Subject: Exoskeleton for road rescue crews

We equip rescue vehicles for a provincial fire service. Its crews hold cutters and spreaders of up to 20 kg at car wrecks, and their arms and backs give out first. We need a firefighters' exoskeleton that carries the tool: 6 a year, at about €30,000 each, with no tooling charge.

The tool hangs by two carrying rings of 12 mm bar, one near each hand, 10 kg on each. While the wearer stands or walks, the weight of tool and suit must reach the ground without loading his spine; in a crouch he may share it. The suit must raise a loaded forearm through 90° in a second. He must be able to keep the tool at any height from hip to shoulder without tiring his shoulders.

He needs his own movement: elbow bent to 95°, upper arm raised to 115°, arm turned 50° inward and 40° outward. Where parts close on each other at the elbow, keep the finger gap of ISO 13854, 25 mm.

Wearers are 1.70 to 1.85 m tall, in full kit, with boots up to 105 mm wide. The suit may weigh 22 kg ready for use. With the forearms held forward, it must pass an opening 1 m wide.

It must work for 2 hours on one charge, and be made ready again at the roadside without tools.

Either hand must be able to stop it without letting go of the tool. A loaded forearm may then sink at no more than 50° a second, and within 10 seconds the wearer must be able to move it freely. The tool must stay attached.

Expect rain, hose spray, soot, hydraulic oil, wet floors and ladder rungs. It won't be worn into flames.

# The design

**What 20 kg does to a frame**

I budget 16 kg for the suit, but the pieces as drawn come to about 18.3 kg, so I use that for the loads. One leg must then bear (18.3 + 20) × 9.81 = 376 N.

- Elbow, forearm level: 98 N × 0.274 m = 26.9 N m, plus about 0.9 for the forearm: 27.8 N m.
- Shoulder, arm straight and level: 98 N × 0.549 m = 54 N m, plus about 7 for the arm: 61 N m.
- Spine, 178 mm behind the shoulders: 196 N × 0.727 m = 143 N m, plus about 22 for the arms: 165 N m.

**Where to spend motors**

| Choice | Option | Result |
|---|---|---|
| Weight path | Hip belt | He bears suit and tool even when standing. Rejected. |
| | **Leg struts to stirrups** | The weight goes past his body. |
| Shoulder | Motor | 61 N m is over twice the elbow's rating, and two more drives strain the price. Rejected. |
| | **Spring and ratchet** | Holds without power. |
| Elbow gear | 100:1 | 0.27 × 100 × 0.65 = 17.6 N m. Too weak. |
| | **160:1** | 28 N m. |
| Arm turning | One upright hinge | Turned 40°, it carries the shoulder joint 92 mm away from the wearer's. Rejected. |
| | **Three upright hinges** | The joint follows the wearer's shoulder. |
| Upper spine | 25 × 2 mm tube | 158 MPa at its bolt holes. Little left for jolts. |
| | **25 mm bar, 16 mm bore** | 89 MPa. |

As drawn, only the elbows are powered, and the legs are passive.

**An elbow drive that passes the opening**

Half of 1 m is 500 mm, and the elbows lie about 320 mm from the middle. Gear and motor can therefore sit in line on the elbow axis, 104 mm out from the arm rod, with no belt or bevel stage.

A 0.27 N m frameless motor and a size 20 strain-wave gear give 28 N m at 120°/s, at 3,200 rpm. The peak of 38 N m leaves 10.2 N m to speed up 10 kg at 0.274 m and the rotor, so 90° takes about 0.9 s. A tolerance ring slips at 55 N m, below the gear's 64 N m peak. A crossed-roller ring, 40 × 65 × 10 mm, carries the forearm, so its bending load stays out of the thin flexspline.

The hard stop is at 100°. At 110° the arm cuffs would be about 26 mm apart with the forearm cuff in the middle of its 12 mm slide, but only about 20 mm with it slid up toward the elbow. The cuff's edge passes about 66 mm above the axis, so stopping 10° earlier opens that gap by about 12 mm, to 32 mm.

**A shoulder that holds without current**

A roller, pressed by a 123 N/mm die spring, runs on a steel cam shaped to give 10 N m times the sine of the arm's angle. That carries the empty arm at every height.

For the tool, a sprung pawl drops into seven teeth, every 15° from hanging to level. At about 24.5 mm radius, 61 N m is 2.5 kN, shared by two dogs. Pawl and cam are therefore wear steel. A thumb lever draws the pawl through a Bowden cable. Drawn under load, it drops 61 − 10 = 51 N m on his shoulder: that stays open, and needs a damper or a lock on the lever. The elbow sets heights between the teeth.

**Spine and legs**

The upper spine slides in a 30 mm square tube, which sees 91 MPa at its bolt holes. Both are 6061; fatigue at the hole edges has still to be worked out. The bar stays solid under the crossbar's bolts.

The knee pin lies 18 mm behind the strut. Standing on one leg, 376 N × 0.018 m = 6.8 N m presses the straight knee onto its stop; an in-line pin would give no such hold. Gas springs of 400 N help hip and knee to straighten.

Leg tubes of 25 mm slide in 30 mm tubes, pinned every 10 mm. The thigh sets from 360 to 450 mm and the shank from 362 to 452 mm. The stirrup is 113 mm wide inside, and 107 mm between its screw heads, for a 105 mm boot.

**Twelve cuffs a year don't pay for a mould**

| Pieces | Material | Process, and what it asks |
|---|---|---|
| Links, clevises, tongues, pelvic plates | 7075-T6 | Milled; paired bearing seats reamed in line |
| Spine and leg tubes | 6061-T6 | Stock section, sawn and drilled in jigs; slots in the inner leg tubes milled |
| Gear housing, motor can, motor cap | 6061-T6 | Turned; mating seats in one chucking where possible |
| Pivot pins, output shaft | Stainless 420 | Turned |
| Cam link, pawl | Wear steel, 450 HB | Milled as sold, so no heat treatment |
| Cuffs, cuff blocks, electronics box | PA12 | Sintered; thick spines and ribs need no tool |
| Back plate; stirrup | 7075-T6; 5052 | Laser-cut, bent |
| Tool hook | Stainless 304 | Laser-cut |
| Back and lumbar pads; bush and tread | Foam; NBR | Cut from sheet |
| Belt, straps, sleeves | Fabric | Cut, sewn |

Motors, gears, bearings, springs, servo drives, load cells, connectors and the battery are bought. Hose clamps fix the cuff and wrist blocks.

**Stopping with both hands full**

A latching button sits at each thumb, and two more stops on the belt. Any of them cuts both elbows. There is no brake, because the arm must move without power. A 1 ohm resistor slows the sinking arm and is switched off after 8 s. A sprung gate keeps the ring in the hook.

**Leads across moving joints**

Each arm has three leads, with M12 plugs at the box. They pass round the folding hinge and are gripped by a rubber bush in the reach link. At the elbow the sensor lead has a loop 200 mm long, of which full bending takes under 175.

**Building and servicing**

1. Build the shoulders, then motors, gears and forearms, then the legs and the box.
2. Bolt up spine and pelvic plates; pin on the legs.
3. Add crossbar, back plate with its belt, and box; pin on the arms.
4. Fit leads, pads and shoulder straps, test the stops, and proof-load.

An arm comes off at three plugs, its thumb cable and the screws of its socket, once its leads are out of the bush and ties. The battery door has two thumb screws, and the pack a pull ribbon.

**Check against the brief**

The hips' drives and the other changes asked for here are not in the model that follows yet, and hold up its release.

| Target | Verdict |
|---|---|
| 6 a year, no tooling charge | Met without moulds or dies; the drill jigs and forms must fit in the unit price |
| €30,000 | Not costed; unpowered shoulders, stock tube and sintered cuffs serve it, but the hips' two drives strain it |
| 20 kg tool, 12 mm rings | Rings met: 12 mm bar in an 18 mm seat; load to be tested, with 27.8 of 28 N m used at the elbow |
| Weight to ground | Missed with the tool held forward, where he takes the tipping with his back: 196 N × 0.274 m = 54 N m with only the forearms level, 108 N m at arm's length; with the arms hanging, to be tested: upright, the straight legs carry it |
| 90° in 1 s | To be tested; about 0.9 s by calculation |
| Hold from hip to shoulder | To be tested under proof load; it holds in 15° steps |
| Elbow 95°, raise 115° | Met: 100° and 130°, the latter with the arm 20° out |
| Turn 50° in, 40° out | Inward met, about 58°; outward to be tested: past about 36° the fold's stop makes the joint drift from his shoulder, by about 3 mm at 40°; the swing link's fold slot must grow by 2° |
| 25 mm gap | Met: about 32 mm with the forearm cuff slid up, as the elbow stops at 100°; at 110° it would be 20 mm |
| 1.70 to 1.85 m | Hip height met: 865 to 1045 mm, for about 901 to 981 plus soles; shoulder missed at 1.85 m: 515 mm above the hip, for about 0.288 × 1850 = 533, so the spine slide needs 20 mm more at its foot and two more holes; knee and elbow fit to be tested |
| 105 mm boots | Met: 107 mm between the screw heads |
| 22 kg | Met on estimate as drawn, 18.3 kg, but open until the weight of the hips' drives is known; the 16 kg budget is missed |
| 1 m opening | Met: about 870 mm over the leads |
| 2 hours | To be tested; 25.2 V × 9 Ah = 227 Wh allows 113 W on average, of which the hips' drives will take a share; the draw isn't worked out yet |
| Ready again without tools | Met: a charged spare pack, two thumb screws and a plug pulled by hand |
| Stop from either hand | Met for the elbows, by a latching button at each thumb; the hips' drives must be wired to the same stops |
| Sinking at 50°/s | To be tested; estimate under 40°/s |
| Free in 10 s | To be tested; the resistor is off after 8 s, but the 160:1 gear still drags; its back-driving torque must be worked out, and may call for a clutch |
| Tool stays attached | Met: gated hooks, sprung shut against the inside of the tip without current |
| Spray, soot, oil | To be tested; lasting oil would swell EPDM, so the rubber bushes and the grommets are NBR, like the tread; the box's weep holes are open, so its boards must be coated |
| Wet floors, rungs | Not shown: the notched NBR tread's grip has to be measured |

Trade-offs I accept, save where a change is named:

- The elbow has under 1% in hand on continuous torque, and holding draws current. The motor's heat must be worked out, and a stronger one fitted if it fails.
- In a half crouch, with the knees at 60°, the wearer takes about half the load; in a deep one he takes most of it.
- The frame carries weight, not the tipping. At arm's length the tool tips the suit with 108 N m about the hips, and the wearer leans against it. The hips' gas springs have no lever when he stands upright, and take up to about 30 N m in a crouch. Each hip needs a drive that bears the 108 N m on the standing leg and lets the other swing; a spring would have to be wound up again by the swinging leg. As the ankles are free, his thighs then take the push instead of his back, 108 N m / 0.66 m = 164 N at the cuffs: whether he can walk so must be tried, and the drives' price, current and weight, within the 3.7 kg left, worked out.
- The hip's side spring is soft, 0.3 N m a degree. The boots' grip, about 26 N each, keeps the legs from spreading. With half of an 80 kg wearer on each boot, besides 188 N of suit and tool, that asks a friction of 26 / (188 + 392) = 0.045. Oil can take even that, so the hip needs a stiffer side spring, and standing on an oily floor must be tried.
- A straight arm must swing out 14° to clear the hip, and a raised one 20° to clear the chest straps.
- The arms' sensor lines leave the box without surge protection of their own; the controller board must get suppressors at both arm plugs.

design.py (build123d, millimetres) builds the pieces and their assembly, and ends with product, the parts list, where each made piece names the folder of its shop programs. Its other words: bodies: what moves as one, the first standing still; joins: how the copies of a body hold; joints: a tree, each at 0 in the pose drawn; flexible: thin and springy; stops: copies that meet at the end of a range; loops: pins that close a linkage; couples: gears, screws, belts and cables; followers: pushed along until they touch; springs: their two ends; cables: drawn only; order: each copy with the way it comes from, and how far; show: about six seconds of the product at work; stands: false if it is held, hung or bolted down; mounted: what a wall, door or bench holds; slings: cloth or cord fast to two bodies; bends: pressed aside as the other moves; limbs: a latch, tab or flap that bends as part of its piece; yearly: how many are made in a year; spec: the ratings, loads, sizes and flows of such a product; drives: what moves each axis; tools: tool points with their payload. Part 1 of 6:

FILE: design.py
"""Firefighters' rescue exoskeleton: two arms with powered elbows and sprung shoulders on a back frame.
Two sprung legs carry it to the boots while the wearer stands or walks; in a crouch he shares the load.
"""

import math
from collections import defaultdict
from contextlib import contextmanager

from build123d import *


LEFT, RIGHT = 1, -1  # the wearer's sides; he faces -y

# ---- Pose, in degrees
TURN_OUT = {LEFT: 1, RIGHT: 4}  # shoulder rotation
TWIST = {LEFT: 19, RIGHT: 15}  # elbow bracket on its rod, inward
CUFF_TWIST = 15  # upper arm cuff, further back than the bracket, so that the two cuffs pass when the elbow is bent
BEND = {LEFT: 60, RIGHT: 59}  # elbow

# ---- Ranges from the standing pose with straight arms, in degrees
SWING_RANGE = (-62, 14)
FOLD_RANGE = (-32, 104)
TURN_RANGE = (-100, 95)
ABDUCTION_RANGE = (0, 25)
ARM_CLEAR, ARM_WIDE = 14, 20  # swung out so far, the straight arm hangs clear of the hip, and the raised one of the chest straps
RAISE_RANGE = (-30, 130)
ELBOW_RANGE = (0, 100)  # it stops where the cuffs still leave room for a finger, even with the forearm cuff slid up
SPREAD_RANGE = (-15, 30)
HIP_RANGE = (-20, 115)
KNEE_RANGE = (0, 125)
ROLL_RANGE = (-15, 15)
ANKLE_RANGE = (-25, 40)
GATE_RANGE = (28, 75)  # the hook's gate, shut and open, from the forearm's line
PAWL_LIFT, LEVER_THROW = 11, 26  # the shoulder's pawl, and the thumb lever that draws it

# ---- Common
PLATE = 5  # pelvic plates, and the cheeks of the shoulder links
OUTER_TUBE, OUTER_WALL = 30, 2.3  # square, telescoping
INNER_TUBE, INNER_WALL = 25, 2
SPIGOT_PLAY, SPIGOT_LEAD, SPIGOT_WALL = 0.2, 1, 4
OUTER_SPIGOT = OUTER_TUBE - 2 * OUTER_WALL - SPIGOT_PLAY
INNER_SPIGOT = INNER_TUBE - 2 * INNER_WALL - SPIGOT_PLAY
SPIGOT_LENGTH, SPIGOT_BOLTS = 38, (11, 28)  # bolts from the tube's end
SLOT_PLAY = 0.2  # a stop pin in its arc slot
DOWEL_OVER, DOWEL_PRESS, DOWEL_BOND = 0.008, 0.02, 0.03  # an m6 pin lies over its size; its hole is reamed under to press it, or over to bond it
LEAD = 0.5  # lead-in chamfers
SLIT = 1.5
WEBBING, WEBBING_T = 25, 1.5
SEWN_LAP = 1.5  # times the webbing's width
HOOK_TAPE_T, HOOK_TAPE_FROM = 1.5, 7  # pressed into the strap's pile; from the cuff's bar
BAND, BAND_T = 9, 0.7  # hose clamps, DIN 3017
PITCH = {2.5: 0.45, 3: 0.5, 4: 0.7, 5: 0.8, 6: 1, 8: 1.25}
CLEAR = {2.5: 2.7, 3: 3.4, 4: 4.5, 5: 5.5, 6: 6.6}
FITTED = {5: 5.2, 6: 6.2}  # holes of bolts that work in shear
RETAINER = (6, 10, 5, 9.5, 10, 4.5)  # shoulder screw ISO 7379: shoulder and its length, thread and its length, head and its height
AXIAL_PLAY = 0.1  # under a shoulder screw's head

# ---- Back frame
SPINE_Y = 178
SPINE_OUTER, SPINE_INNER = (970, 1350), (1220, 1440)  # heights of the ends of tube and slide
SPINE_BOLTS, SPINE_HOLES = (1110, 1270, 1330), range(1230, 1390, 10)
SPINE_BORE, SPINE_BORE_DEPTH = 16, 165
BELT_Z = 985
PELVIS_BOLTS, PELVIS_PEAK_R = (1080, 1064, 1001, BELT_Z), 10  # two pairs, far apart; the lowest also holds the back plate, where the belt pulls
PELVIS_WINDOWS = ([(12, 48), (12, -40), (66, -12), (66, 28)], [(22, -46), (84, -46), (92, -24), (65, -24)])  # they leave a truss
BACK_Y, BACK_T = 150, 2
SPACER_LENGTH, BELT_SPACER = SPINE_Y - OUTER_TUBE / 2 - BACK_Y - BACK_T, 16
BACK_HALF, EAR_FROM, EAR_R, EAR_LENGTH, EAR_H, EAR_TIP = 66, 70, 8, 41, 44, 8  # four ears, bent away from the wearer, take the shoulder straps
BACK_WINDOWS = ((1062, 76), (1235, 150))  # middle and height
PAD_T, BACK_PAD, LUMBAR_PAD = 12, (144, 300, 1234), (86, 120, 1010)  # width, height, height of the middle
CROSSBAR_FRONT, CROSSBAR_BACK, CROSSBAR_BOLT, CROSSBAR_SOLID = -28, -10, 11, 20
BEAM_W, BEAM_H, BEAM_BORE, BEAM_BORES = 18, 34, 14, 7.75  # crossbar and swing link are drilled along their length, and twist as closed sections

# ---- Harness
BELT_W, BELT_T, BELT_FRONT, BELT_HALF = 50, 2, -110, 173
BELT_FRONT_R, BELT_BACK_R, BELT_SLOT = 101, 88, 52
BUCKLE_W, BUCKLE_H, BUCKLE_BAR, ADJUSTER_BARS = 96, 58, 43, (33, 45)
BELT_TAIL_ANGLE, BELT_TAIL_RUN, BELT_TAIL_LEAN, BELT_TAIL_LENGTH, BELT_TAIL_KICK, BELT_TAIL_LIFT = 252, 36, 12, 320, 70, 175  # where the free end leaves the belt, and how far on it folds down
STOP_ANGLE, STOP_FLAT, STOP_CASE, STOP_SCREW, STOP_GLAND = -20, 14, (40, 50, 24), 15, (32, 0, 13)  # an emergency stop under each hand
ANCHOR_Z, ANCHOR_AT, ANCHOR_BAR, ANCHOR_SLOT = (1130, 1350), 20, 8, 9  # a bar between two slots in each ear
STRAP_YAW = 21
SHOULDER_ROUND, ARMPIT_ROUND = (155, 1400, 88), (153, 1330, 92)  # ahead of the anchors, height, radius
SHOULDER_PAD_W, SHOULDER_PAD_T, BOX_STITCH, THREAD = 48, 4, (20, 28), 0.7
LOCK_AT, LOCK_BARS, LOCK_BAR = (249, 1412), 15, 4
TAIL_END = {LEFT: 1326, RIGHT: 1180}

# ---- Electronics box
BOX_Y, BOX_Z, BOX_W, BOX_H, BOX_D, BOX_WALL, BOX_DIVIDER = 206, 1234, 196, 288, 56, 3, -46
BOX_FEET = [(x, y) for x in (-60, 60) for y in (-104, 101)]
LID_SCREWS = [(x, y) for x in (-90, 90) for y in (-20, 58, 136)]
DOOR_SCREWS = [(x, -95) for x in (-90, 90)]
LID_T, DOOR_T, GASKET_T, GASKET_W, POST, POST_COLLAR = 1.5, 3, 3, 5, 14, 8
LID_Z = BOX_D + 2  # the posts' collars stop the covers, with the foam squeezed by a third
BOARD_T, BOARD_STAND, BOARD_INSET = 1.6, 10, 4
POWER_AT, POWER_SIZE, CONTROL_AT, CONTROL_SIZE = (-42, 5), (78, 84), (42, 3), (78, 66)
SERVO_AT, SERVO_SIZE, SERVO_HOLES = [(-52, 84), (52, 84)], (60, 58, 30), (52, 50)
BATTERY_SIZE, BATTERY_AT, BATTERY_RIB, CUSHION_T = (152, 84, 46), (6, -94.5), 4, 6
CUSHION_X, RIBBON_W, RIBBON_T, WEEP = 42, 20, 0.8, 2.5
XT60, XT60_AT, XT60_POLE, XT60_GRIP = (8.2, 15.6), (-78, 42), 3.6, 17  # the battery's plug, in the divider, and the length of its sheath
BATTERY_LOOP = ((-131, 26), (-119.5, 47), (-109, 28), (-98, 12), (-87, 28))  # 130 of lead, folded beside the pack, lets it out before the plug is pulled
PORTS, PORT_Z = {"sensor": 33, "motor": 53, "encoder": 73}, 40  # each arm's M12 sockets, IEC 61076-2
STOP_PORT, SWITCH_Y, SWITCH_BACK = 0, 32, 28  # on the side walls
PORT_BACK, PORT_FACE, PORT_END = -14, 5, 46  # from the wall: solder cups, the socket's collar, the plug's outlet
PANEL_SEAL, SEAL_GROOVE = 1, (1.3, 0.8)  # an O-ring under the collar of each socket and of the switch; its groove's width and depth
FOOT_SEAL, FOOT_SEAL_SEAT = 6, 8.5  # the bore of the O-ring between each standoff and the box, and its recess
POWER_LAMP, CONTROL_LAMP, LIGHT_PIPE = (23.5, 36), (2, 17), 3
LAMPS = [(board[0] + x, board[1] + y) for board, (x, y) in ((POWER_AT, POWER_LAMP), (CONTROL_AT, CONTROL_LAMP))]
POWER_PLUGS = {"battery": (-20, -34), "drive 1": (-22, 34), "drive 2": (-8, 34), "torque off 1": (4, 36), "torque off 2": (13, 36),
               "stop 1": (26, -27.5), "stop 2": (33.5, 4), "thumb stops": (34.5, -14), "switch": (23, -36), "logic": (33.5, 21)}
CONTROL_PLUGS = {"logic": (-33, 12), "bus 1": (-19, 27), "bus 2": (19, 27), "arm 1": (-16, -27), "arm 2": (16, -27)}

# ---- Shoulder
SHOULDER_Z = 1420
SHOULDER_CENTRE = (201, -1)  # the wearer's
SWING_X, SWING_Y, SWING_LINK, SWING_SET, REACH_SET = 105, 185, 138, 36, -80  # the first hinge; the two links' length, and their headings
BOSS_H, BOSS_R, ARM_STOP_R, ARM_STOP = 40, 13, 14, 5
SWING_STOP_ANGLE, TURN_STOP_ANGLE = -90, -55  # of the stop pins, in crossbar and knuckle
ARM_PIN, ARM_SLEEVE, ARM_BUSH, SHIM = 10, 15, 17, 1  # the pin clamps the cam between two sleeves, which run in flanged bushes
BUSH_FLANGE, END_PLAY = 1, 0.2
SLEEVE_PROUD = BUSH_FLANGE + END_PLAY / 2
SWING_GAP = BOSS_H + 2 * SLEEVE_PROUD
SWING_END_R, SWING_THROAT, REACH_W, REACH_H = 19.5, 30, 14, 30
SWING_WINDOW, CABLE_BUSH_T = (24, 19, 6), 12  # width, height, corner radius
BUNDLE = {"motor": (4.5, (0, -2.6)), "encoder": (3, (-2.4, 2)), "sensor": (3, (2.4, 2))}  # each lead's diameter, and its place in the cuff blocks' eyes
BUSH_SPREAD = 2  # the leads lie so many times further apart in the cable bush
KNUCKLE_OFFSET, FORK_LENGTH, CANT = 33, 130, 8
DISC_R, FORK_W, FORK_GAP, FORK_STOP_R = 26, 30, 14, 17.5
JOURNAL, JOURNAL_BUSH, JOURNAL_FLANGE, JOURNAL_FROM, FORK_END = 30, 32, 37, 66, 112  # the fork's round shank, on which the arm swings out sideways
BARREL_SPAN, BARREL_R = (JOURNAL_FROM + BUSH_FLANGE, FORK_END - BUSH_FLANGE - END_PLAY), 19
CANT_STOP_R, CANT_STOP_LOBE, CANT_STOP_T = 22, 5.5, 7
SPRING_CAP, SPRING_CAP_PITCH, SPRING_CAP_RUN, SPRING_CAP_T = 26, 1, 9, 3.5
CAM_R, CAM_T, CAM_END, CAM_SHANK, CAM_BOLTS = 26, 12, -62, (-12, 10), (6, -55)
CAM_TORQUE, SPRING_RATE, SPRING_FREE, SPRING_FITTED = 10000, 123, 64, 46  # the cam lifts with 10 N m times the sine of the arm's angle, as its weight pulls
CAM_SPAN, CAM_STOP_ANGLE, CAM_STOP_LOBE = (-45, 135), 172, 5
ROLLER_R, ROLLER_PIN, SPRING_BORE = 8, 5, 25
PLUNGER_NOSE, PLUNGER_TAIL, SEAT_T = 5, 17, 4  # from the roller's axle
TOOTH_ANGLE, TOOTH_STEP, TEETH, TOOTH_DEPTH, TOOTH_LAND, TOOTH_ROOT = -66, 15, 7, 3.5, 2.5, 1.05  # a ratchet under both discs passes a held tool's moment to the frame
PAWL_PIVOT, PAWL_PIN, PAWL_BOSS, PAWL_W, PAWL_PLAY = (-6, -32), 5, 5, 22, 0.15
PAWL_BRIDGE, PAWL_TAIL, PAWL_WIRE, PAWL_SPUR = (15, 26), (-31, -37), 21, -52  # from and to; top and underside; the wire's line; the top of the cam link's spur
PAWL_SPRING, BOWDEN, BOWDEN_WIRE, ADJUSTER = (5.6, 7), 4, 1.2, (5, 14, 7.5, 8)  # the spring stands on the adjuster's tip: its thread and length, its head and height


def roller_at(angle):
    """The roller's distance from the axis at which the spring has given up the work of lifting the arm so far."""
    squeeze = SPRING_FREE - SPRING_FITTED
    work = CAM_TORQUE * (1 - math.cos(math.radians(max(angle, 0))))
    return CAM_R + ROLLER_R - squeeze + math.sqrt(squeeze ** 2 - 2 * work / SPRING_RATE)


ROLLER_OUT, ROLLER_IN = map(roller_at, RAISE_RANGE)
SPRING_END = ROLLER_OUT + PLUNGER_TAIL + SPRING_FITTED

# ---- Upper arm: heights from the shoulder axis
UPPER_ARM = 275
SOCKET_TOP, SOCKET_WAIST, SOCKET_BASE, SOCKET_END, SOCKET_W, SOCKET_D = -42, -49, -77, -93, 32, 30
COLLAR, ROD, ROD_TOP, ROD_END, ROD_SCREW_Z = 28, 14, -65, -212, -72
SOCKET_BAND, BLOCK_BAND, SOCKET_RELIEF = -84, 10.5, (36, -70)  # relief: diameter and top, where the cuff passes
SOCKET_LUG, SOCKET_SLIT = (4, (-47, -60.5)), -69  # lug: height and span, on the outer side
BLOCKS_Z, BLOCK_COLLAR, BLOCK_END, CABLE_EYE = -141.5, 17, 33, (-14, 23)  # two blocks, collar to collar
ROD_KNURL = (BLOCKS_Z - BLOCK_END, BLOCKS_Z + BLOCK_END)  # a straight knurl keeps the blocks from turning
BLOCK_SCREW = (BLOCK_COLLAR + BLOCK_END) / 2
BLOCK_SCREWS = (BLOCKS_Z + BLOCK_SCREW, BLOCKS_Z - BLOCK_SCREW)
CUFF_SCREW, EYE_SLIT = 9.5, 4  # two screws side by side in each block; the leads snap into its eyes
SHELL_T, TAB_BAR, TAB_SLOT = 2.5, 4.5, 5.5
UPPER_CUFF = dict(face=-19.5, rings=((-70, 54), (-226, 54)), wrap=104, tab=24, slots=(-108, -209), strap=WEBBING)
UPPER_WINDOW = (-54, -125, -188)  # apex, top, bottom
UPPER_STRAP = (UPPER_CUFF, UPPER_CUFF["slots"][0], 7)  # its height, and how far it lies inside the shell
TIE_HOLE, TIE_HOLES = 3, ((-96, 55), (-96, 75), (-205, 55))  # height, and degrees from the spine
CUFF_SEAT, CUFF_SPINE, CUFF_GRIP, CUFF_CRESCENT, LINER_T = -18, 10, 6.5, 4, 4  # the wall thickens inward toward the spine

# ---- Elbow drive: stations outward from the rod's axis
HOUSING, HOUSING_PCD, RING_IN, RING_OUT, HOUSING_END, HOUSING_STEP = 86, 78, -2, 5, 40, 0.5
CAN, CAN_FLANGE, CAN_FLANGE_T, CAN_END, CAP_END = 44, 69, 3, 101, 104
BRACKET_W, BRACKET_D, BRACKET_FOOT, BRACKET_TOP, BRACKET_SCREWS = 22, 36, 45, 97, (12.5, (74, 89))
CROSSED = (40, 65, 6, 16)  # crossed-roller ring: bore, outside, from, to
SEAL_LAND, SEAL_BORE, OUTPUT_SHOULDER, OUTPUT_PCD, OUTPUT_PILOT = 45, 52, 20, 30, 18
OUTPUT_DOWEL, SLIP_BORE, HUB, HUB_FROM = 4, 34, 32, 8.5
SLIP_SPAN, HUB_PLAY = (10, 18.5), 0.03  # the tolerance ring lies between two lands that centre the hub
GEAR, GEAR_PCD, FLEX, FLEX_FROM, SPLINE_FROM, SPLINE_TO, GEAR_RATIO = 70, 62, 51.5, 21, 29, 35, 160  # strain wave set CSD-20
HUB_PCD, HUB_PILOT, FLEX_BOSS, FLEX_ROOM = 24, 16, 2, 56  # the flexspline's boss, and the bore round its cup
WAVE_SPAN, WAVE_PILOT, WAVE_PCD, WAVE_FLANGE = (SPLINE_FROM + 0.5, SPLINE_TO - 0.5), 20, 26, (32, 2)  # the CSD-20 wave generator's bore and four M3
RING_ENCODER, CODE_RING_TO, RING_ENCODER_TO, RING_ROOM_TO = (53, 60), 18.5, 19.5, 22.5  # bore and outside
GUARD_BORE, CORES = 54, 1.9  # the forearm's cores lie behind a guard
CAN_PILOT, STATOR, STATOR_SPAN, ROTOR, ROTOR_BORE, ROTOR_SPAN = 36, 38, (47, 79), 24, 12, (50, 76)
BELL, BELL_SPAN, MOTOR_BEARING, WAVE_BORE, WAVE_FLAT, BELL_BUSH = 39, (80, 90), (8, 16, 5), 6, 2.6, 6
CAP_BORE, CAP_FLOOR, CAP_RING, CAP_SCREW, GROMMET_HOLE = 32, 95, 92.8, 97.7, 7  # the O-ring lies inside the screws
CAP_POCKET, CAP_ROOF = 26, 100  # 8.4 over the encoder board, for its JST SH plug of 6.3
ENCODER_D, ENCODER_SCREW, ENCODER_PLUG, ENCODER_PLUG_H = 30, 11.5, (0, -6), 6.3
MOTOR_LEAD, BELL_LEAD, ENCODER_LEAD = 9, 12.5, -6
SENSOR_PORT, SENSOR_BUSH, SENSOR_PITCH = 22, (3, 6, 10), 1  # bush: bore, outside, length; socket and plug are M8 x 1, IEC 61076-2-104
SENSOR_TAIL, SENSOR_COLLAR, SENSOR_NOSE = 9, 2, 8  # the socket's ends, from the housing
ELBOW_STOP_R, ELBOW_SLOT = 31.5, 5.5  # the stop pin touches only the slot's ends
ELBOW_HALF = (ELBOW_RANGE[1] - ELBOW_RANGE[0]) / 2

# ---- Forearm: stations from the elbow axis
LINK_IN, LINK_OUT, LINK_R, LINK_W, LINK_END, LINK_HOLES = -11, -3, 36, 26, -134, (-72, -87, -102, -117)
BAR_OUT, BAR_W, BAR_FROM, BAR_TO, BAR_SCREWS = 5, 20, -60, -248, (-72, -102)
CLAMP_OUT, CLAMP_W, CLAMP_SPAN = 13, 30, (-62, -112)
SLIDE, SLIDE_PAD, SLIDE_PAD_SEAT = 6, (12, 12, 2.5), LINK_OUT - 2  # each way
SLIDER_SPAN, SLIDER_W, SLIDER_PAD, SLIDER_BAND = (LINK_END - SLIDE, -186), 38, -170, -157
SLIDER_SECTION = (-9.5, 13, 7)  # from, to, corner radius
GLIDE_T, GLIDE_PLAY, GLIDE_SPAN = 0.8, 0.1, (SLIDER_SPAN[0] - 2, SLIDER_SPAN[1] + 2)  # the slider's PTFE lining lies between two lips
CELL_IN, CELL_OUT, CELL_W, CELL_FROM, CELL_CUFF, CELL_SLIDER = -23, -13, 36, -96, (9, -105), (14.3, -178)
FOREARM_CUFF = dict(face=-24.5, rings=((-81, 45.5), (-186, 38)), wrap=112, tab=17, slots=(-99.5, -171), strap=20)
FOREARM_WINDOW, CROOK_RELIEF = (-60, -115, -156), 3  # the near finger is set back from the crook of the arm
FOREARM_STRAP, WRIST_STRAP = ((FOREARM_CUFF, z, 6) for z in FOREARM_CUFF["slots"])
FOREARM_BACK, FOREARM_SCREWS, FOREARM_SPINE = ((16, 0), (28, 14)), -30, -33  # its flat back: half width and depth at the edge and at the root
TAPE_SPAN = (-119, -153)
WRIST_SPAN, WRIST_W, WRIST_SECTION, WRIST_BANDS = (SLIDER_SPAN[1] - SLIDE, BAR_TO), 42, (-36, 9, 7), (-203, -230)
HOOK_T, HOOK_W, HOOK_SCREWS, HOOK_POINT = 4, 28, (-216.5, -241), (20, -291)
HOOK_SEAT, HOOK_SEAT_R, HOOK_TIP, HOOK_TIP_R = (6, -274), 9, (-6, -273), 3  # takes a tool's ring of up to 12 mm bar
GATE_PIVOT, GATE_BOSS, GATE_W, GATE_L, GATE_T = (-11.5, -252), 4.5, 4, 22.5, 3
GATE_SCREW, GATE_WIRE, GATE_LEG, GATE_ANCHOR = (4, 8, 3, 4, 7, 3), 0.8, 12, (0.5, 8.5)  # the spring's legs, from the pivot
CLIP_T, CLIP_EYE = 1.6, (3.6, 10)  # a P-clip holds the elbow's lead
AMPLIFIER = (14, 18, 36)
LEVER_PIVOT, LEVER_SPAN, LEVER_PADDLE, LEVER_BARREL = (15, -256), (-30, -18), (-26, -288), (-24, 26.5, -240)  # the release lever, by the thumb
LEVER_SCREWS, LEVER_FOOT = [(-12, y) for y in (-8, 8)], 3
THUMB = {LEFT: (-100, -30, -325), RIGHT: (-105, -85, -310)}

# ---- Legs
LEG_X, HIP_Z, KNEE_Z, ROLL_Z, ANKLE_Z = 244, 945, 515, 143, 92
SPREAD_X, HIP_SLOPE, HIP_TUBE_R = 100, 25, 60
SPREAD_Z = HIP_Z + SPINE_Y * math.tan(math.radians(HIP_SLOPE))
HIP_RUN = SPINE_Y / math.cos(math.radians(HIP_SLOPE))
LEG_PIN, LEG_BUSH, LEG_STOP, LEG_STOP_R = 12, 14, 6, 15.5
TONGUE_T, TONGUE_R, CHEEK_R, CLEVIS_FLOOR, FITTING = 13, 22, 20, 30, 48
ROUND_SPIGOT, ROUND_LENGTH, ROUND_DOWEL, ROUND_PIN = OUTER_TUBE - 2 * OUTER_WALL - 0.1, 35, 18, 6
KNUCKLE_W, KNUCKLE_END, SPREAD_STOP_R, TAIL_HALF, TAIL_END_X = OUTER_TUBE - 2 * BUSH_FLANGE - END_PLAY, 32, 24, 7, -54
BUFFER_LEVER, BUFFER_D, BUFFER_L, BUFFER_SEAT, BUFFER_BOLTS = 34, 20, 40, 4, (10.5, -52.5)  # the spring lies under the knuckle's tail, which the ground's push lowers
BUFFER_FLOOR, BUFFER_BLOCK = -TAIL_HALF - BUFFER_L, (32, 15)
LEG_OUTER, LEG_INNER, LEG_BOLTS, LENGTH_PIN, DETENT_PIN = 200, 220, (195, 225), 210, 6  # bolts and pin from the joint above
LEG_SLOT, LEG_HOLES = (87, 207), range(102, 200, 10)  # the bolts stay in and slide in the slot, and the pin sets the length
GAS_PLANE, GAS_TUBE, GAS_ROD, GAS_BODY, GAS_EYE, GAS_EYE_W, GAS_LENGTHS = 24, 15, 6, 135, 8, 6, (164, 234)
HIP_STUD, KNEE_STUD = (37, 180 - HIP_SLOPE), (32, 45)  # the gas spring's lever, and its degrees from the clevis's back
KNEE_OFFSET = 18  # the knee's pin lies behind the strut, so a load holds the straight knee on its stop
ANKLE_PIN, ANKLE_BUSH, ANKLE_STOP, ANKLE_STOP_R, ANKLE_FITTING = 8, 10, 5, 15, 50
SWIVEL_FROM, SWIVEL_BUSH = 26, 17  # the foot turns about the strut
ANKLE_W, ANKLE_D, TOWER_GAP, ROCKER_GAP, ROLL_FOOT = 22, 54, 26, 12, 9
ROCKER_T = ROCKER_GAP - 2 * BUSH_FLANGE - END_PLAY
ROLL_SPRING, ROLL_SPRING_H = 16, 8
ANKLE_SPRING, ANKLE_SPRING_ROOM, ANKLE_SPRING_SEAT, ANKLE_SPRING_Y, ANKLE_SPRING_SPAN = 10, 14, 4, 18, (-4, 36)
ANKLE_RELIEF = 0.5  # the cheeks are hollowed a little wider than the springs' rooms, for the drill to pass
STIRRUP_T, STIRRUP_W, STIRRUP_R, STIRRUP_TOP, STIRRUP_INNER, STIRRUP_SCREWS = 4, 60, 5, -28, -124, (20, -38)
STIRRUP_SLOT, TREAD_T, TREAD_NOTCH, TREAD_PITCH = (80, 28), 3, (4, 8), 16
INSTEP_SLOPE, INSTEP_REACH, HEEL_REACH = 45, 105, 62
BOOT_WEBBING, BOOT_BUCKLE, BOOT_ROUND = 20, (52, 27, 22), 28  # buckle: width, height, bar
EYE_T, EYE_SLOT, EYE_BAR = 1.5, 18, 3  # the steel eyes in which the boot straps end
THIGH_CUFF = dict(face=-32, rings=((-97, 96), (-275, 96)), wrap=74, tab=37, slots=(-150, -249), strap=WEBBING, wall=3)
THIGH_WINDOW, THIGH_FINGER_TOP, THIGH_SPINE = (-62, -175, -224), -124, (-23, 52, -258)  # spine: face, width, lower end
THIGH_NUT = -25  # where the nuts of the cross bolts bear
THIGH_PAD, THIGH_PAD_END, THIGH_PAD_NOSE = (182, 4, -190, 84), 20, 18  # height, thickness, middle, wrap; piping as thick runs round its edge
THIGH_TAIL_ANGLE, THIGH_TAIL_LENGTH = 150, 290
THIGH_SLACK = THIGH_CUFF["wall"] / 2 - WEBBING_T / 2 - 1
THIGH_STRAP = (THIGH_CUFF, 0, THIGH_SLACK, THIGH_TAIL_ANGLE - 6)
SLEEVE_T, SLEEVE_SEAM, SLEEVE_HOLE = 1.5, 4, 19
SLEEVE_SECTIONS = 24
SLEEVE_TAPE, SLEEVE_TAPES = 5, (808, 196.5)  # width, heights
SLEEVE = [(195, -18, 19, 25), (215, -18, 23, 27), (250, -20, 31, 31), (288, -26.5, 34, 33), (322, -26.5, 34.5, 34), (390, -20, 35, 33), (460, -22, 34, 36),
          (515, -24, 35.5, 38), (570, -21, 34.5, 36), (640, -19.5, 33.5, 34), (750, -19.5, 34, 36), (830, -19.5, 36.5, 42), (872, -19.5, 38, 46)]  # height, inboard, outboard, half depth
KNEE_SEAM = KNEE_Z + 50  # above the gas spring's eye
KNEE_BULGE = (KNEE_Z, 200, 24, 3)  # the sleeve is fuller round the knee: height, half length, to front and back, to the sides
GATHER_H, GATHERS, GATHER_DEPTH = 24, 9, 2  # the elastic top of the sleeve, and the folds in each half of it
THIGH_PANEL, SHANK_PANEL = (KNEE_SEAM, SLEEVE[-1][0] - GATHER_H), (SLEEVE[0][0], KNEE_SEAM)

# ---- Modelling aids
X, Y, Z = Vector(1, 0, 0), Vector(0, 1, 0), Vector(0, 0, 1)
FEATURES = []  # holes, lathe profiles and strip paths of the piece in hand, for its programs


def polar(radius, angle):
    return radius * math.cos(math.radians(angle)), radius * math.sin(math.radians(angle))


def circle_of(pcd, count, start=0):
    return [polar(pcd / 2, start + 360 * k / count) for k in range(count)]


def corners(width, height):
    return [(i * width / 2, j * height / 2) for i in (-1, 1) for j in (-1, 1)]


def headings(rounds, closed=False):
    """Directions of the straights between circles (x, y, r); the path turns left round a positive r, right round a negative one."""
    pairs = zip(rounds, rounds[1:] + rounds[:1] if closed else rounds[1:])
    return [math.atan2(b[1] - a[1], b[0] - a[0]) + math.asin((a[2] - b[2]) / math.dist(a[:2], b[:2])) for a, b in pairs]


def touch(circle, heading, side=0):
    """Where a straight of that heading leaves the circle, moved to its right by side."""
    x, y, r = circle
    return x + (r + side) * math.sin(heading), y - (r + side) * math.cos(heading)


def sweep_angle(circle, before, after):
    return (after - before) % math.tau if circle[2] > 0 else -((before - after) % math.tau)


def path_edges(rounds, closed=False, side=0):
    ways, edges = headings(rounds, closed), []
    for k, way in enumerate(ways):
        circle = rounds[(k + 1) % len(rounds)]
        edges.append(Edge.make_line(touch(rounds[k], way, side), touch(circle, way, side)))
        if circle[2]:
            turn = sweep_angle(circle, way, ways[(k + 1) % len(ways)])
            edges.append(Edge.make_three_point_arc(*(touch(circle, way + turn * f, side) for f in (0, 0.5, 1))))
    return edges


def wrapped(rounds):
    """The face inside straights and arcs that run anticlockwise round circles (x, y, r)."""
    return Face(Wire(path_edges(rounds, closed=True)))


def outline(points):
    """The face of a polygon whose corners (x, y, r) are rounded."""
    rounds = []
    for before, here, after in zip(points[-1:] + points[:-1], points, points[1:] + points[:1]):
        at, r = Vector(here[:2]), here[2] if len(here) > 2 else 0
        a, b = (Vector(before[:2]) - at).normalized(), (Vector(after[:2]) - at).normalized()
        centre = at + (a + b) * (r / abs(a.cross(b).Z)) if r else at
        rounds.append((centre.X, centre.Y, math.copysign(r, b.cross(a).Z)))
    face = wrapped(rounds)
    return face if face.normal_at().Z > 0 else -face


def mirrored(points):
    """A half outline and its mirror image about x = 0."""
    return points + [(-p[0], *p[1:]) for p in reversed(points)]


def strip_section(rounds, thickness):
    right, left = (path_edges(rounds, side=s * thickness / 2) for s in (1, -1))
    ends = [Edge.make_line(right[-1] @ 1, left[-1] @ 1), Edge.make_line(left[0] @ 0, right[0] @ 0)]
    return Wire(right + ends[:1] + [edge.reversed() for edge in reversed(left)] + ends[1:])


def strip(rounds, thickness, width, nose=0, plane=Plane.XY):
    """Adds a bent strip of sheet or webbing whose middle follows the path; nose rounds the corners of its ends."""
    FEATURES.append(dict(kind="strip", rounds=rounds, thickness=thickness, width=width, nose=nose, plane=plane))
    solid = Solid.extrude(plane.offset(-width / 2) * Face(strip_section(rounds, thickness)), plane.z_dir * width)
    if nose:
        solid = solid.fillet(nose, [e for e in solid.edges().filter_by(GeomType.LINE) if abs(e.length - thickness) < 1e-4])
    add(solid)


def folded_back(bar, onward, lap):
    """The end of a strap that is turned round a bar and sewn to its own run toward the next circle."""
    way = headings([bar, onward])[0]
    x, y = touch(bar, way, -math.copysign(WEBBING_T + 0.6, bar[2]))
    return x + lap * math.cos(way), y + lap * math.sin(way), 0


def turned(points):
    """Adds a body of revolution about z; a corner (r, z, c) has a chamfer c."""
    profile = []
    for before, here, after in zip(points[-1:] + points[:-1], points, points[1:] + points[:1]):
        at = Vector(here[:2])
        cut = [at + (Vector(p[:2]) - at).normalized() * here[2] for p in (before, after)] if len(here) > 2 else [at]
        profile += [(p.X, p.Y) for p in cut]
    FEATURES.append(dict(kind="profile", points=profile))
    add(Solid.revolve(Face(Wire.make_polygon([(r, 0, z) for r, z in profile])), 360, Axis.Z))


def ring(bore, outside, z0, z1, edge=0, mouth=0):
    c, m = ((size,) if size else () for size in (edge, mouth))
    turned([(bore / 2, z0, *m), (outside / 2, z0, *c), (outside / 2, z1, *c), (bore / 2, z1, *m)])


def rod(d, at, way, length, mode=Mode.ADD):
    add(Solid.make_cylinder(d / 2, length, Plane(Vector(at), z_dir=Vector(way))), mode=mode)


def block(xs, ys, zs, mode=Mode.ADD):
    low = Vector(min(xs), min(ys), min(zs))
    add(Solid.make_box(*(Vector(max(xs), max(ys), max(zs)) - low), Plane(low)), mode=mode)


def lead_in(d, at, way, size=LEAD):
    FEATURES.append(dict(kind="lead", d=d, at=Vector(at), way=Vector(way), size=size))
    add(Solid.make_cone(d / 2 + size, d / 2 - 0.1, size + 0.1, Plane(Vector(at), z_dir=Vector(way))), mode=Mode.SUBTRACT)


def holes(d, places, way, depth, kind="drill", blind=False, fine=None):
    """A pattern of holes from places along way; kind: drill, flat (with a flat floor), ream, bore or tap; fine: a pitch other than the coarse one."""
    way, cuts, pitch = Vector(way), [], (fine or PITCH[d]) if kind == "tap" else 0
    for at in map(Vector, places):
        FEATURES.append(dict(kind=kind, d=d, at=at, way=way, depth=depth, blind=blind, pitch=pitch))
        cuts.append(Solid.make_cylinder(d / 2, depth, Plane(at, z_dir=way)))
        if pitch and blind:
            cuts.append(Solid.make_cylinder((d - pitch) / 2, 2 * pitch, Plane(at + way * depth, z_dir=way)))
    add(cuts, mode=Mode.SUBTRACT)


def hole(d, at, way, depth, kind="drill", blind=False, fine=None):
    holes(d, [at], way, depth, kind, blind, fine)


def seat(d, at, way, depth, kind="ream"):
    """A reamed or bored through hole with a lead-in at both ends."""
    hole(d, at, way, depth, kind)
    lead_in(d, at, way)
    lead_in(d, Vector(at) + way * depth, -way)


def arc_slot(radius, start, end, width, centre=(0, 0)):
    """Cuts a slot for a stop pin from the open sketch."""
    points = [Vector(centre) + Vector(polar(radius, a)) for a in (start, (start + end) / 2, end)]
    SlotArc(Edge.make_three_point_arc(*points), width, mode=Mode.SUBTRACT)


def hexagon(across, z0, z1, mode=Mode.ADD):
    add(Solid.extrude(Face(Wire.make_polygon([(x, y, z0) for x, y in circle_of(across / math.cos(math.pi / 6), 6)])), Z * (z1 - z0)), mode=mode)


def both(half):
    return -half, half


# ---- Back frame
def square_tube(size, wall, length):
    with BuildSketch() as section:
        RectangleRounded(size, size, 1)
        Rectangle(size - 2 * wall, size - 2 * wall, mode=Mode.SUBTRACT)
    extrude(section.sketch, amount=length)


def cross_holes(d, size, heights, way):
    holes(d, [Z * z - way * (size / 2) for z in heights], way, size)


def make_spine_tube():
    low, high = SPINE_OUTER
    with BuildPart() as tube:
        square_tube(OUTER_TUBE, OUTER_WALL, high - low)
        cross_holes(FITTED[6], OUTER_TUBE, [z - low for z in SPINE_BOLTS + PELVIS_BOLTS], Y)
    return tube.part


def make_spine_slide():  # square bar, drilled along its length, and left solid under the crossbar's bolts
    low, high = SPINE_INNER
    with BuildPart() as slide:
        with BuildSketch():
            RectangleRounded(INNER_TUBE, INNER_TUBE, 1)
        extrude(amount=high - low)
        hole(SPINE_BORE, (0, 0, 0), Z, SPINE_BORE_DEPTH, blind=True)
        cross_holes(FITTED[6], INNER_TUBE, [z - low for z in (*SPINE_HOLES, SHOULDER_Z - CROSSBAR_BOLT, SHOULDER_Z + CROSSBAR_BOLT)], Y)
    return slide.part


def make_pelvic_plate():
    buffer_x = SPREAD_X - BUFFER_LEVER
    right = [(buffer_x + BUFFER_BOLTS[0], BUFFER_BOLTS[1], 7), (SPREAD_X, 0, 24)]
    with BuildPart() as plate:
        with BuildSketch():
            add(wrapped([*right, (0, PELVIS_BOLTS[0] - SPREAD_Z, PELVIS_PEAK_R), *((-x, y, r) for x, y, r in reversed(right))]))
            arc_slot(SPREAD_STOP_R, 180 + SPREAD_RANGE[0], 180 + SPREAD_RANGE[1], LEG_STOP + SLOT_PLAY, (SPREAD_X, 0))
            arc_slot(SPREAD_STOP_R, -SPREAD_RANGE[0], -SPREAD_RANGE[1], LEG_STOP + SLOT_PLAY, (-SPREAD_X, 0))
            for opening in PELVIS_WINDOWS:
                for side in (LEFT, RIGHT):
                    add(outline([(side * x, y, 5.5) for x, y in opening]), mode=Mode.SUBTRACT)
        extrude(amount=PLATE)
        for side in (LEFT, RIGHT):
            seat(LEG_PIN, (side * SPREAD_X, 0, PLATE), -Z, PLATE)
            holes(CLEAR[5], [(side * buffer_x + dx, BUFFER_BOLTS[1], PLATE) for dx in both(BUFFER_BOLTS[0])], -Z, PLATE)
        holes(FITTED[6], [(0, z - SPREAD_Z, PLATE) for z in PELVIS_BOLTS], -Z, PLATE)
    return plate.part


def make_buffer_block():  # seats the abduction spring
    top = BUFFER_FLOOR + BUFFER_SEAT
    with BuildPart() as seat_block:
        with BuildSketch(Plane.XZ):
            with Locations((0, top - BUFFER_BLOCK[1] / 2)):
                RectangleRounded(*BUFFER_BLOCK, 3)
        extrude(amount=OUTER_TUBE / 2, both=True)
        hole(BUFFER_D, Z * top, -Z, BUFFER_SEAT, "flat", blind=True)
        lead_in(BUFFER_D, Z * top, -Z)
        holes(CLEAR[5], [(x, OUTER_TUBE / 2, BUFFER_BOLTS[1]) for x in both(BUFFER_BOLTS[0])], -Y, OUTER_TUBE)
    return seat_block.part


def beam_bores(at, way, length, blind=False):
    holes(BEAM_BORE, [Vector(at) + Z * z for z in both(BEAM_BORES)], way, length, blind=blind)


def make_crossbar():
    back, end = SWING_Y - SPINE_Y, SWING_X + BOSS_R
    with BuildPart() as bar:
        with BuildSketch():
            add(wrapped(mirrored([(end, CROSSBAR_FRONT, 0), (SWING_X, back, BOSS_R), (SWING_X - BOSS_R - 8.5, CROSSBAR_BACK + 8.5, -8.5)])))
        extrude(amount=BEAM_H / 2, both=True)
        with BuildSketch():
            for x in both(SWING_X):
                add(wrapped([(x, back, BOSS_R), (x, back - ARM_STOP_R, 6)]))
        extrude(amount=BOSS_H / 2, both=True)
        block(both(INNER_TUBE / 2 + 0.1), (-INNER_TUBE / 2, 0), both(BOSS_H), Mode.SUBTRACT)
        for side in (LEFT, RIGHT):
            beam_bores((side * end, CROSSBAR_FRONT + BEAM_W / 2, 0), X * -side, end - CROSSBAR_SOLID, blind=True)
            seat(LEG_BUSH, (side * SWING_X, back, BOSS_H / 2), -Z, BOSS_H)
            hole(ARM_STOP - DOWEL_PRESS, (side * SWING_X, back - ARM_STOP_R, BOSS_H / 2), -Z, BOSS_H, "ream")
        holes(6, [(0, CROSSBAR_FRONT, z) for z in both(CROSSBAR_BOLT)], Y, -INNER_TUBE / 2 - CROSSBAR_FRONT, "tap")
    return bar.part


EAR_BEND = (EAR_FROM, BACK_T + EAR_R, EAR_R + BACK_T / 2)


def on_ear(along):
    """A point of an ear's middle plane: outward, and back from the plate's front face."""
    return Vector(touch(EAR_BEND, math.radians(STRAP_YAW))) + Vector(polar(along, STRAP_YAW))


def back_plate_outline(reach):
    """The plate seen flat, with its ears out to reach from the middle."""
    (low, high), root, half = ANCHOR_Z, EAR_FROM - BACK_HALF, EAR_H / 2
    ear = lambda z: [(BACK_HALF, z - half, root), (reach, z - half, EAR_TIP), (reach, z + half, EAR_TIP), (BACK_HALF, z + half, root)]
    with BuildSketch() as blank:
        add(outline(mirrored([(BACK_HALF, BELT_Z - 38, 15), *ear(low), *ear(high)[:-1]])))
        for side in (LEFT, RIGHT):
            with Locations((side * BELT_SLOT, BELT_Z)):
                RectangleRounded(13, BELT_W + 2, 3, mode=Mode.SUBTRACT)
            for middle, height in BACK_WINDOWS:
                with Locations((side * 36, middle)):
                    RectangleRounded(40, height, 16, mode=Mode.SUBTRACT)
    return blank.sketch


def anchor_slots():
    with BuildSketch() as slots:
        with Locations(*((0, y) for y in both((ANCHOR_BAR + ANCHOR_SLOT) / 2))):
            RectangleRounded(WEBBING + 2, ANCHOR_SLOT, 1)
    return slots.sketch


def make_back_plate():
    end, bar, section = on_ear(EAR_LENGTH), on_ear(ANCHOR_AT), Plane((0, BOX_Z, BACK_T), x_dir=X, z_dir=Y)
    with BuildPart() as plate:
        strip([(-end.X, end.Y, 0), (-EAR_FROM, *EAR_BEND[1:]), EAR_BEND, (end.X, end.Y, 0)], BACK_T, BOX_Z, plane=section)
        extrude(back_plate_outline(2 * EAR_FROM), amount=EAR_LENGTH, both=True, mode=Mode.INTERSECT)
        fillet([edge for edge in plate.edges() if abs(edge.length - BACK_T) < 1e-4 and abs(edge.center().X) > bar.X], EAR_TIP)
        for side, z in ((side, z) for side in (LEFT, RIGHT) for z in ANCHOR_Z):
            ear = Plane((side * bar.X, z, BACK_T - bar.Y), x_dir=X.rotate(Axis.Y, side * STRAP_YAW), z_dir=Z.rotate(Axis.Y, side * STRAP_YAW))
            extrude(ear * anchor_slots(), amount=BACK_T, both=True, mode=Mode.SUBTRACT)
        holes(CLEAR[6], [(0, z, BACK_T) for z in (BELT_Z, *SPINE_BOLTS)], -Z, BACK_T)
        holes(CLEAR[5], [(x, BOX_Z + y, BACK_T) for x, y in BOX_FEET], -Z, BACK_T)
    return plate.part


def make_belt_spacer():  # the belt is punched to go round it, and so stays centred
    with BuildPart() as spacer:
        ring(CLEAR[6], BELT_SPACER, 0, SPACER_LENGTH - PLATE, LEAD)
    return spacer.part


def make_plate_spacer():
    with BuildPart() as spacer:
        ring(CLEAR[6], 22, 0, SPACER_LENGTH, LEAD)
    return spacer.part


def make_box_standoff():
    length = BOX_Y - BACK_Y - BACK_T
    with BuildPart() as post:
        ring(0, 12, 0, length, LEAD)
        hole(5, (0, 0, length), -Z, 12, "tap", blind=True)
        hole(FOOT_SEAL_SEAT, (0, 0, 0), Z, SEAL_GROOVE[1], "flat", blind=True)
        hole(5, (0, 0, 0), Z, 12, "tap", blind=True)
    return post.part


def make_pad(width, height, thickness, reliefs=()):
    with BuildPart() as pad:
        with BuildSketch():
            RectangleRounded(width, height, min(width, height) / 5)
            for x, y, d in reliefs:
                with Locations((x, y)):
                    Circle(d / 2, mode=Mode.SUBTRACT)
        extrude(amount=thickness)
    return pad.part


def make_back_pad():  # closed-cell foam, which takes up no water, relieved over the screw heads
    width, height, middle = BACK_PAD
    return make_pad(width, height, PAD_T, [(0, z - middle, WIDE_WASHER[1] + 2) for z in SPINE_BOLTS] + [(x, BOX_Z + y - middle, 11) for x, y in BOX_FEET])


def make_lumbar_pad():
    return make_pad(*LUMBAR_PAD[:2], PAD_T, [(0, BELT_Z - LUMBAR_PAD[2], WIDE_WASHER[1] + 2)])


# ---- Harness
def round_bar(at, d, turn):
    """The circle on which webbing runs round a bar."""
    return *at, turn * (d / 2 + WEBBING_T / 2 + 0.05)


def reverse(circle):
    return circle[0], circle[1], -circle[2]


def round_anchor(z, turn):
    """The two circles on which webbing goes in by one slot of an ear, and out by the other."""
    return [round_bar((0, z + way * turn * (ANCHOR_BAR - BACK_T) / 2), 1.5 * BACK_T, turn) for way in (1, -1)]


def shoulder_run():
    return [round_anchor(ANCHOR_Z[1], -1)[1], reverse(SHOULDER_ROUND), round_bar(LOCK_AT, LOCK_BAR, 1)]


def make_shoulder_webbing():
    anchor, shoulder, lock = shoulder_run()
    with BuildPart() as strap:
        strip([folded_back(anchor, shoulder, SEWN_LAP * WEBBING), *round_anchor(ANCHOR_Z[1], -1), shoulder, lock, folded_back(reverse(lock), reverse(shoulder), 22)], WEBBING_T, WEBBING)
    return strap.part


def make_shoulder_pad():
    anchor, shoulder, lock = shoulder_run()
    up, down = headings([anchor, shoulder, lock])
    under = (*shoulder[:2], shoulder[2] + (WEBBING_T + SHOULDER_PAD_T) / 2)
    start, end = Vector(touch(under, up)) - Vector(math.cos(up), math.sin(up)) * 65, Vector(touch(under, down)) + Vector(math.cos(down), math.sin(down)) * 18
    with BuildPart() as pad:
        strip([(start.X, start.Y, 0), under, (end.X, end.Y, 0)], SHOULDER_PAD_T, SHOULDER_PAD_W, nose=14)
    return pad.part


def make_box_stitch():  # holds the webbing to the end of the shoulder pad
    (ahead, up, r), (width, length) = SHOULDER_ROUND, BOX_STITCH
    out = Vector(polar(1, math.degrees(headings(shoulder_run())[1] + length / 2 / r) + 90))
    with BuildPart() as stitch:
        with BuildSketch(Plane((ahead, up, 0), x_dir=Z, z_dir=out)):
            Rectangle(width + THREAD, length + THREAD)
            Rectangle(width - THREAD, length - THREAD, mode=Mode.SUBTRACT)
            for slant in both(math.degrees(math.atan2(length, width))):
                Rectangle(math.hypot(width, length), THREAD, rotation=slant)
        extrude(amount=2 * r)
        with BuildSketch():
            with Locations((ahead, up)):
                Circle(r + WEBBING_T / 2 + THREAD)
                Circle(r + WEBBING_T / 2, mode=Mode.SUBTRACT)
        extrude(amount=WEBBING, both=True, mode=Mode.INTERSECT)
    return stitch.part

def make_chest_webbing(side):
    anchor, lock = round_anchor(ANCHOR_Z[0], 1), round_bar((LOCK_AT[0], LOCK_AT[1] - LOCK_BARS), LOCK_BAR, -1)
    drop = lock[1] - TAIL_END[side]
    with BuildPart() as strap:
        strip([folded_back(anchor[1], ARMPIT_ROUND, SEWN_LAP * WEBBING), *anchor, ARMPIT_ROUND, lock, (lock[0] - lock[2] + 70, lock[1] - 32, 70), (lock[0] + drop / 6, TAIL_END[side], 0)], WEBBING_T, WEBBING)
    return strap.part


def make_chest_webbing_left():
    return make_chest_webbing(LEFT)


def make_chest_webbing_right():
    return make_chest_webbing(RIGHT)


STOP_OUT, STOP_BACK = Vector(polar(1, STOP_ANGLE)), Vector(polar(1, STOP_ANGLE + 90))
BELT_CORNER = (BELT_HALF - BELT_FRONT_R - STOP_FLAT * STOP_BACK.X, BELT_FRONT + BELT_FRONT_R, BELT_FRONT_R)
BELT_SIDE = (BELT_HALF - BELT_FRONT_R, BELT_CORNER[1] + STOP_FLAT * STOP_BACK.Y, BELT_FRONT_R)  # between the two it lies flat on the emergency stop
STOP_AT = Vector(BELT_CORNER[:2]) + STOP_BACK * (STOP_FLAT / 2) + STOP_OUT * (BELT_FRONT_R + BELT_T / 2)
BUCKLE_Y = BELT_FRONT - (LOCK_BAR + BELT_T) / 2 - 0.05


FOLD_R, FOLD_ANGLE = 1.5 * BELT_T, (90 - BELT_TAIL_LEAN) / 2  # the free end rolls over a slanted crease, and hangs
FOLD_LEAD = BELT_W / 2 / math.tan(math.radians(FOLD_ANGLE)) + 2
FREE_END = (-BELT_CORNER[0], BELT_CORNER[1], -BELT_FRONT_R - BELT_T - 0.1)
TAIL_OUT, TAIL_ALONG = Vector(polar(1, BELT_TAIL_ANGLE)), Vector(polar(1, BELT_TAIL_ANGLE - 90))
CREASE, TAIL_DOWN = (TAIL_ALONG.rotate(Axis((0, 0, 0), TAIL_ALONG.cross(-Z)), k * FOLD_ANGLE) for k in (1, 2))


def on_fold(turn):
    """The belt's middle, so many degrees into the fold, and the way out from the crease there."""
    start = Vector(FREE_END[:2]) - TAIL_OUT * FREE_END[2] + TAIL_ALONG * BELT_TAIL_RUN
    out = (-TAIL_OUT).rotate(Axis((0, 0, 0), CREASE), -turn)
    return start + (TAIL_OUT + out) * FOLD_R + CREASE * (FOLD_R * math.radians(turn) / math.tan(math.radians(FOLD_ANGLE))), out


def belt_section(middle, across, out):
    return Wire.make_polygon([middle + across * i + out * (j * BELT_T / 2) for i, j in ((-1, -1), (1, -1), (1, 1), (-1, 1))])


def kicked(start, bend, length, kick):
    """The path of a strap's end that hangs clear by kick."""
    return [(start, 0, 0), (bend, math.copysign(60, kick), math.copysign(60, kick)), (bend + 54 + abs(kick), kick - math.copysign(80, kick), -math.copysign(80, kick)), (length, kick, 0)]


def make_belt():  # one end is sewn round the buckle's bar; the other runs through its adjuster, and is pulled tight by the tail
    bar, (inner, outer) = (BUCKLE_BAR, BUCKLE_Y, BUCKLE_Y - BELT_FRONT), ADJUSTER_BARS
    front, behind = BACK_Y - BELT_T / 2 - 0.5, BACK_Y + BACK_T + BELT_T / 2
    half = [BELT_CORNER, BELT_SIDE, (BELT_HALF - BELT_BACK_R, front - BELT_BACK_R, BELT_BACK_R), (BELT_SLOT + 5, front + 4, -4), (BELT_SLOT - 5, behind - 4, 4)]
    sewn = math.degrees((SEWN_LAP * BELT_W - BELT_CORNER[0] + BUCKLE_BAR) / BELT_FRONT_R)
    start = Vector(BELT_CORNER[:2]) + Vector(polar(-FREE_END[2], sewn - 90)) + Vector(polar(3, sewn))
    (into, _), (out_of, _), slant = on_fold(0), on_fold(180), CREASE * (BELT_W / 2 / math.sin(math.radians(FOLD_ANGLE)))
    end = into - TAIL_ALONG * FOLD_LEAD
    with BuildPart() as belt:
        strip([(start.X, start.Y, 0), (*BELT_CORNER[:2], FREE_END[2]), bar, *mirrored(half), (-inner, *bar[1:]), (-outer, BUCKLE_Y - BELT_T - 0.1, -bar[2]), FREE_END, (end.X, end.Y, 0)], BELT_T, BELT_W)
        fold = [belt_section(middle, slant, out) for middle, out in map(on_fold, range(0, 181, 15))]
        add(Solid.make_loft([belt_section(end, Z * (-BELT_W / 2), -TAIL_OUT), fold[0]], ruled=True))
        add(Solid.make_loft(fold))
        add(Solid.make_loft([fold[-1], belt_section(out_of + TAIL_DOWN * FOLD_LEAD, TAIL_OUT.cross(TAIL_DOWN) * (-BELT_W / 2), TAIL_OUT)], ruled=True))
        strip(kicked(FOLD_LEAD, FOLD_LEAD + 12, BELT_TAIL_LENGTH, -BELT_TAIL_KICK), BELT_T, BELT_W, plane=Plane(out_of, x_dir=TAIL_DOWN, z_dir=TAIL_OUT.cross(TAIL_DOWN)))
        hole(BELT_SPACER, Y * (behind + BELT_T), -Y, 2 * BELT_T)
        for side in (LEFT, RIGHT):
            out = Vector(side * STOP_OUT.X, STOP_OUT.Y)
            holes(CLEAR[4], [Vector(side * STOP_AT.X, STOP_AT.Y, z) + out for z in both(STOP_SCREW)], -out, BELT_T + 2)
    return belt.part


def make_thigh_strap_tail():  # the strap's free end, sewn on
    with BuildPart() as strap:
        strip(kicked(-WEBBING / 2, 40, THIGH_TAIL_LENGTH - WEBBING / 2, 6), WEBBING_T, WEBBING, nose=6)
    return strap.part


# ---- Electronics box
def board_holes(size):
    return corners(*(length - 2 * BOARD_INSET for length in size))


def board_posts():
    boards = [(x + dx, y + dy) for (x, y), size in ((POWER_AT, POWER_SIZE), (CONTROL_AT, CONTROL_SIZE)) for dx, dy in board_holes(size)]
    return boards + [(x + dx, y + dy) for x, y in SERVO_AT for dx, dy in corners(*SERVO_HOLES)]


def box_rooms(inset):
    """Cuts the two compartments from the open sketch, leaving the screw posts."""
    for low, high in ((-BOX_H / 2, BOX_DIVIDER + 1), (BOX_DIVIDER - 1, BOX_H / 2)):
        with Locations((0, (low + high) / 2)):
            RectangleRounded(BOX_W - 2 * inset, high - low - 2 * inset, 5, mode=Mode.SUBTRACT)
    with Locations(*LID_SCREWS, *DOOR_SCREWS):
        RectangleRounded(POST, POST, 2)


def make_box():
    (width, height, _), (battery_x, battery_y), screws = BATTERY_SIZE, BATTERY_AT, LID_SCREWS + DOOR_SCREWS
    with BuildPart() as box:
        with BuildSketch():
            RectangleRounded(BOX_W, BOX_H, 6)
        extrude(amount=BOX_WALL)
        for inset, depth in ((BOX_WALL, BOX_D), (GASKET_W, BOX_WALL)):  # the walls, and a rim as wide as the gasket
            with BuildSketch(Plane.XY.offset(BOX_D)):
                RectangleRounded(BOX_W, BOX_H, 6)
                box_rooms(inset)
            extrude(amount=-depth)
        with BuildSketch(Plane.XY.offset(BOX_D)):
            with Locations(*screws):
                Circle(POST_COLLAR / 2)
        extrude(amount=LID_Z - BOX_D)
        with BuildSketch():
            with Locations(*board_posts()):
                Circle(4)
        extrude(amount=BOARD_STAND)
        holes(4, [(x, y, BOARD_STAND) for x, y in board_posts()], -Z, 7, blind=True)
        with BuildSketch():  # ribs that guide the battery up to the rim
            with Locations(*((battery_x + x, battery_y) for x in both(40))):
                Rectangle(3, height + 12)
        extrude(amount=BOX_D - 1)
        with BuildSketch():  # low ribs that bed it, and leave a finger's room at each end
            with Locations(*((0, battery_y + y) for y in both(25))):
                Rectangle(BOX_W - 2, 3)
        extrude(amount=BOX_D / 2)
        block([battery_x + x for x in both(width / 2 + 0.3)], [battery_y + y for y in both(height / 2 + 0.3)], (BOX_WALL + BATTERY_RIB, BOX_D), Mode.SUBTRACT)
        block([XT60_AT[0] + x for x in both(XT60[0] / 2 + 0.1)], [BOX_DIVIDER + y for y in both(3)], [XT60_AT[1] + z for z in both(XT60[1] / 2 + 0.1)], Mode.SUBTRACT)
        hole(16.2, (BOX_W / 2, SWITCH_Y, PORT_Z), -X, BOX_WALL)
        holes(5, [(x, y, LID_Z) for x, y in screws], -Z, 10, blind=True)
        holes(CLEAR[5], [(x, y, 0) for x, y in BOX_FEET], Z, BOX_WALL)
        holes(12.4, [(side * x, BOX_H / 2, PORT_Z) for x in PORTS.values() for side in (LEFT, RIGHT)], -Y, BOX_WALL)
        for way in (X, -X):
            hole(12.4, way * (BOX_W / 2) + Vector(0, STOP_PORT, PORT_Z), -way, BOX_WALL)
        for floor in (BOX_DIVIDER - 1, -BOX_H / 2):  # weep holes at the foot of each compartment, sheltered by the wearer's back
            holes(WEEP, [(x, floor + BOX_WALL + WEEP / 2 + 0.5, 0) for x in both(75)], Z, BOX_WALL)
    return box.part


def make_box_gasket():  # soft closed-cell foam, 10 kPa as squeezed, that runs round every screw
    with BuildPart() as gasket:
        with BuildSketch():
            RectangleRounded(BOX_W, BOX_H, 6)
            box_rooms(GASKET_W)
        extrude(amount=GASKET_T)
        holes(POST_COLLAR + 0.2, [(x, y, GASKET_T) for x, y in LID_SCREWS + DOOR_SCREWS], -Z, GASKET_T)
    return gasket.part


def make_cover(low, high, thickness, screws, lamps=()):
    with BuildPart() as cover:
        with BuildSketch():
            with Locations((0, (low + high) / 2)):
                RectangleRounded(BOX_W, high - low, 5)
        extrude(amount=thickness)
        holes(CLEAR[4], [(x, y, thickness) for x, y in screws], -Z, thickness)
        for x, y in lamps:
            hole(LIGHT_PIPE, (x, y, thickness), -Z, thickness)
    return cover.part


def make_box_lid():
    return make_cover(BOX_DIVIDER + 0.4, BOX_H / 2, LID_T, LID_SCREWS, LAMPS)


def make_light_pipe():
    with BuildPart() as pipe:
        turned([(0, -46), (LIGHT_PIPE / 2 - 0.03, -46, 0.3), (LIGHT_PIPE / 2 - 0.03, 0), (2.25, 0), (2.25, 1, 0.5), (0, 1)])
    return pipe.part


def make_battery_door():
    return make_cover(-BOX_H / 2, BOX_DIVIDER - 0.4, DOOR_T, DOOR_SCREWS)


def make_battery_cushion():
    return make_pad(36, 50, CUSHION_T)


def make_board(size):
    with BuildPart() as board:
        with BuildSketch():
            Rectangle(*size)
            with Locations(*board_holes(size)):
                Circle(3.2 / 2, mode=Mode.SUBTRACT)
        extrude(amount=BOARD_T)
    return board.part


def make_power_board():
    return make_board(POWER_SIZE)


def make_controller_board():
    return make_board(CONTROL_SIZE)


# ---- Pivot pins
PINS = {  # diameter, grip, thread, length of the thread; their bar is bought hardened and tempered
    "Swing pin": (LEG_PIN, SWING_GAP + 2 * PLATE, 8, 8),
    "Shoulder pin": (ARM_PIN, FORK_W + 2 * (SLEEVE_PROUD + SHIM) - 0.5, 8, 8),
    "Pelvis pin": (LEG_PIN, OUTER_TUBE + 2 * PLATE, 8, 12.5),
    "Leg pin": (LEG_PIN, OUTER_TUBE, 8, 7.5),
    "Roll pin": (ANKLE_PIN, ANKLE_D, 6, 10),
    "Ankle pin": (ANKLE_PIN, ANKLE_W, 6, 6.5),
}
PIN_HEAD, PIN_SOCKET_DEPTH = 3.5, 3
PIN_SOCKETS, PIN_FLOOR = {LEG_PIN: 8, ARM_PIN: 4, ANKLE_PIN: 4}, 4  # the thickest pins are hollow under their sockets, down to a floor


def make_pin(name):
    d, grip, thread, length = PINS[name]
    shank, head, core, relief = d / 2 - (0.01 if d == ARM_PIN else 0.02), d / 2 + 3, thread / 2 - 0.7 * PITCH[thread], 2
    with BuildPart() as pin:
        turned([(0, PIN_HEAD), (head, PIN_HEAD, 1), (head, 0), (shank, 0), (shank, -grip, 0.4), (core, -grip), (core, -grip - relief), (thread / 2, -grip - relief),
                (thread / 2, -grip - length, 0.7 * PITCH[thread]), (0, -grip - length)])
        hole(PIN_SOCKETS[d] + 0.1, Z * PIN_HEAD, -Z, PIN_HEAD + grip - PIN_FLOOR if d == LEG_PIN else PIN_SOCKET_DEPTH + 1, blind=True)
        hexagon(PIN_SOCKETS[d], PIN_HEAD - PIN_SOCKET_DEPTH, PIN_HEAD, Mode.SUBTRACT)
    return pin.part


def make_swing_pin():
    return make_pin("Swing pin")
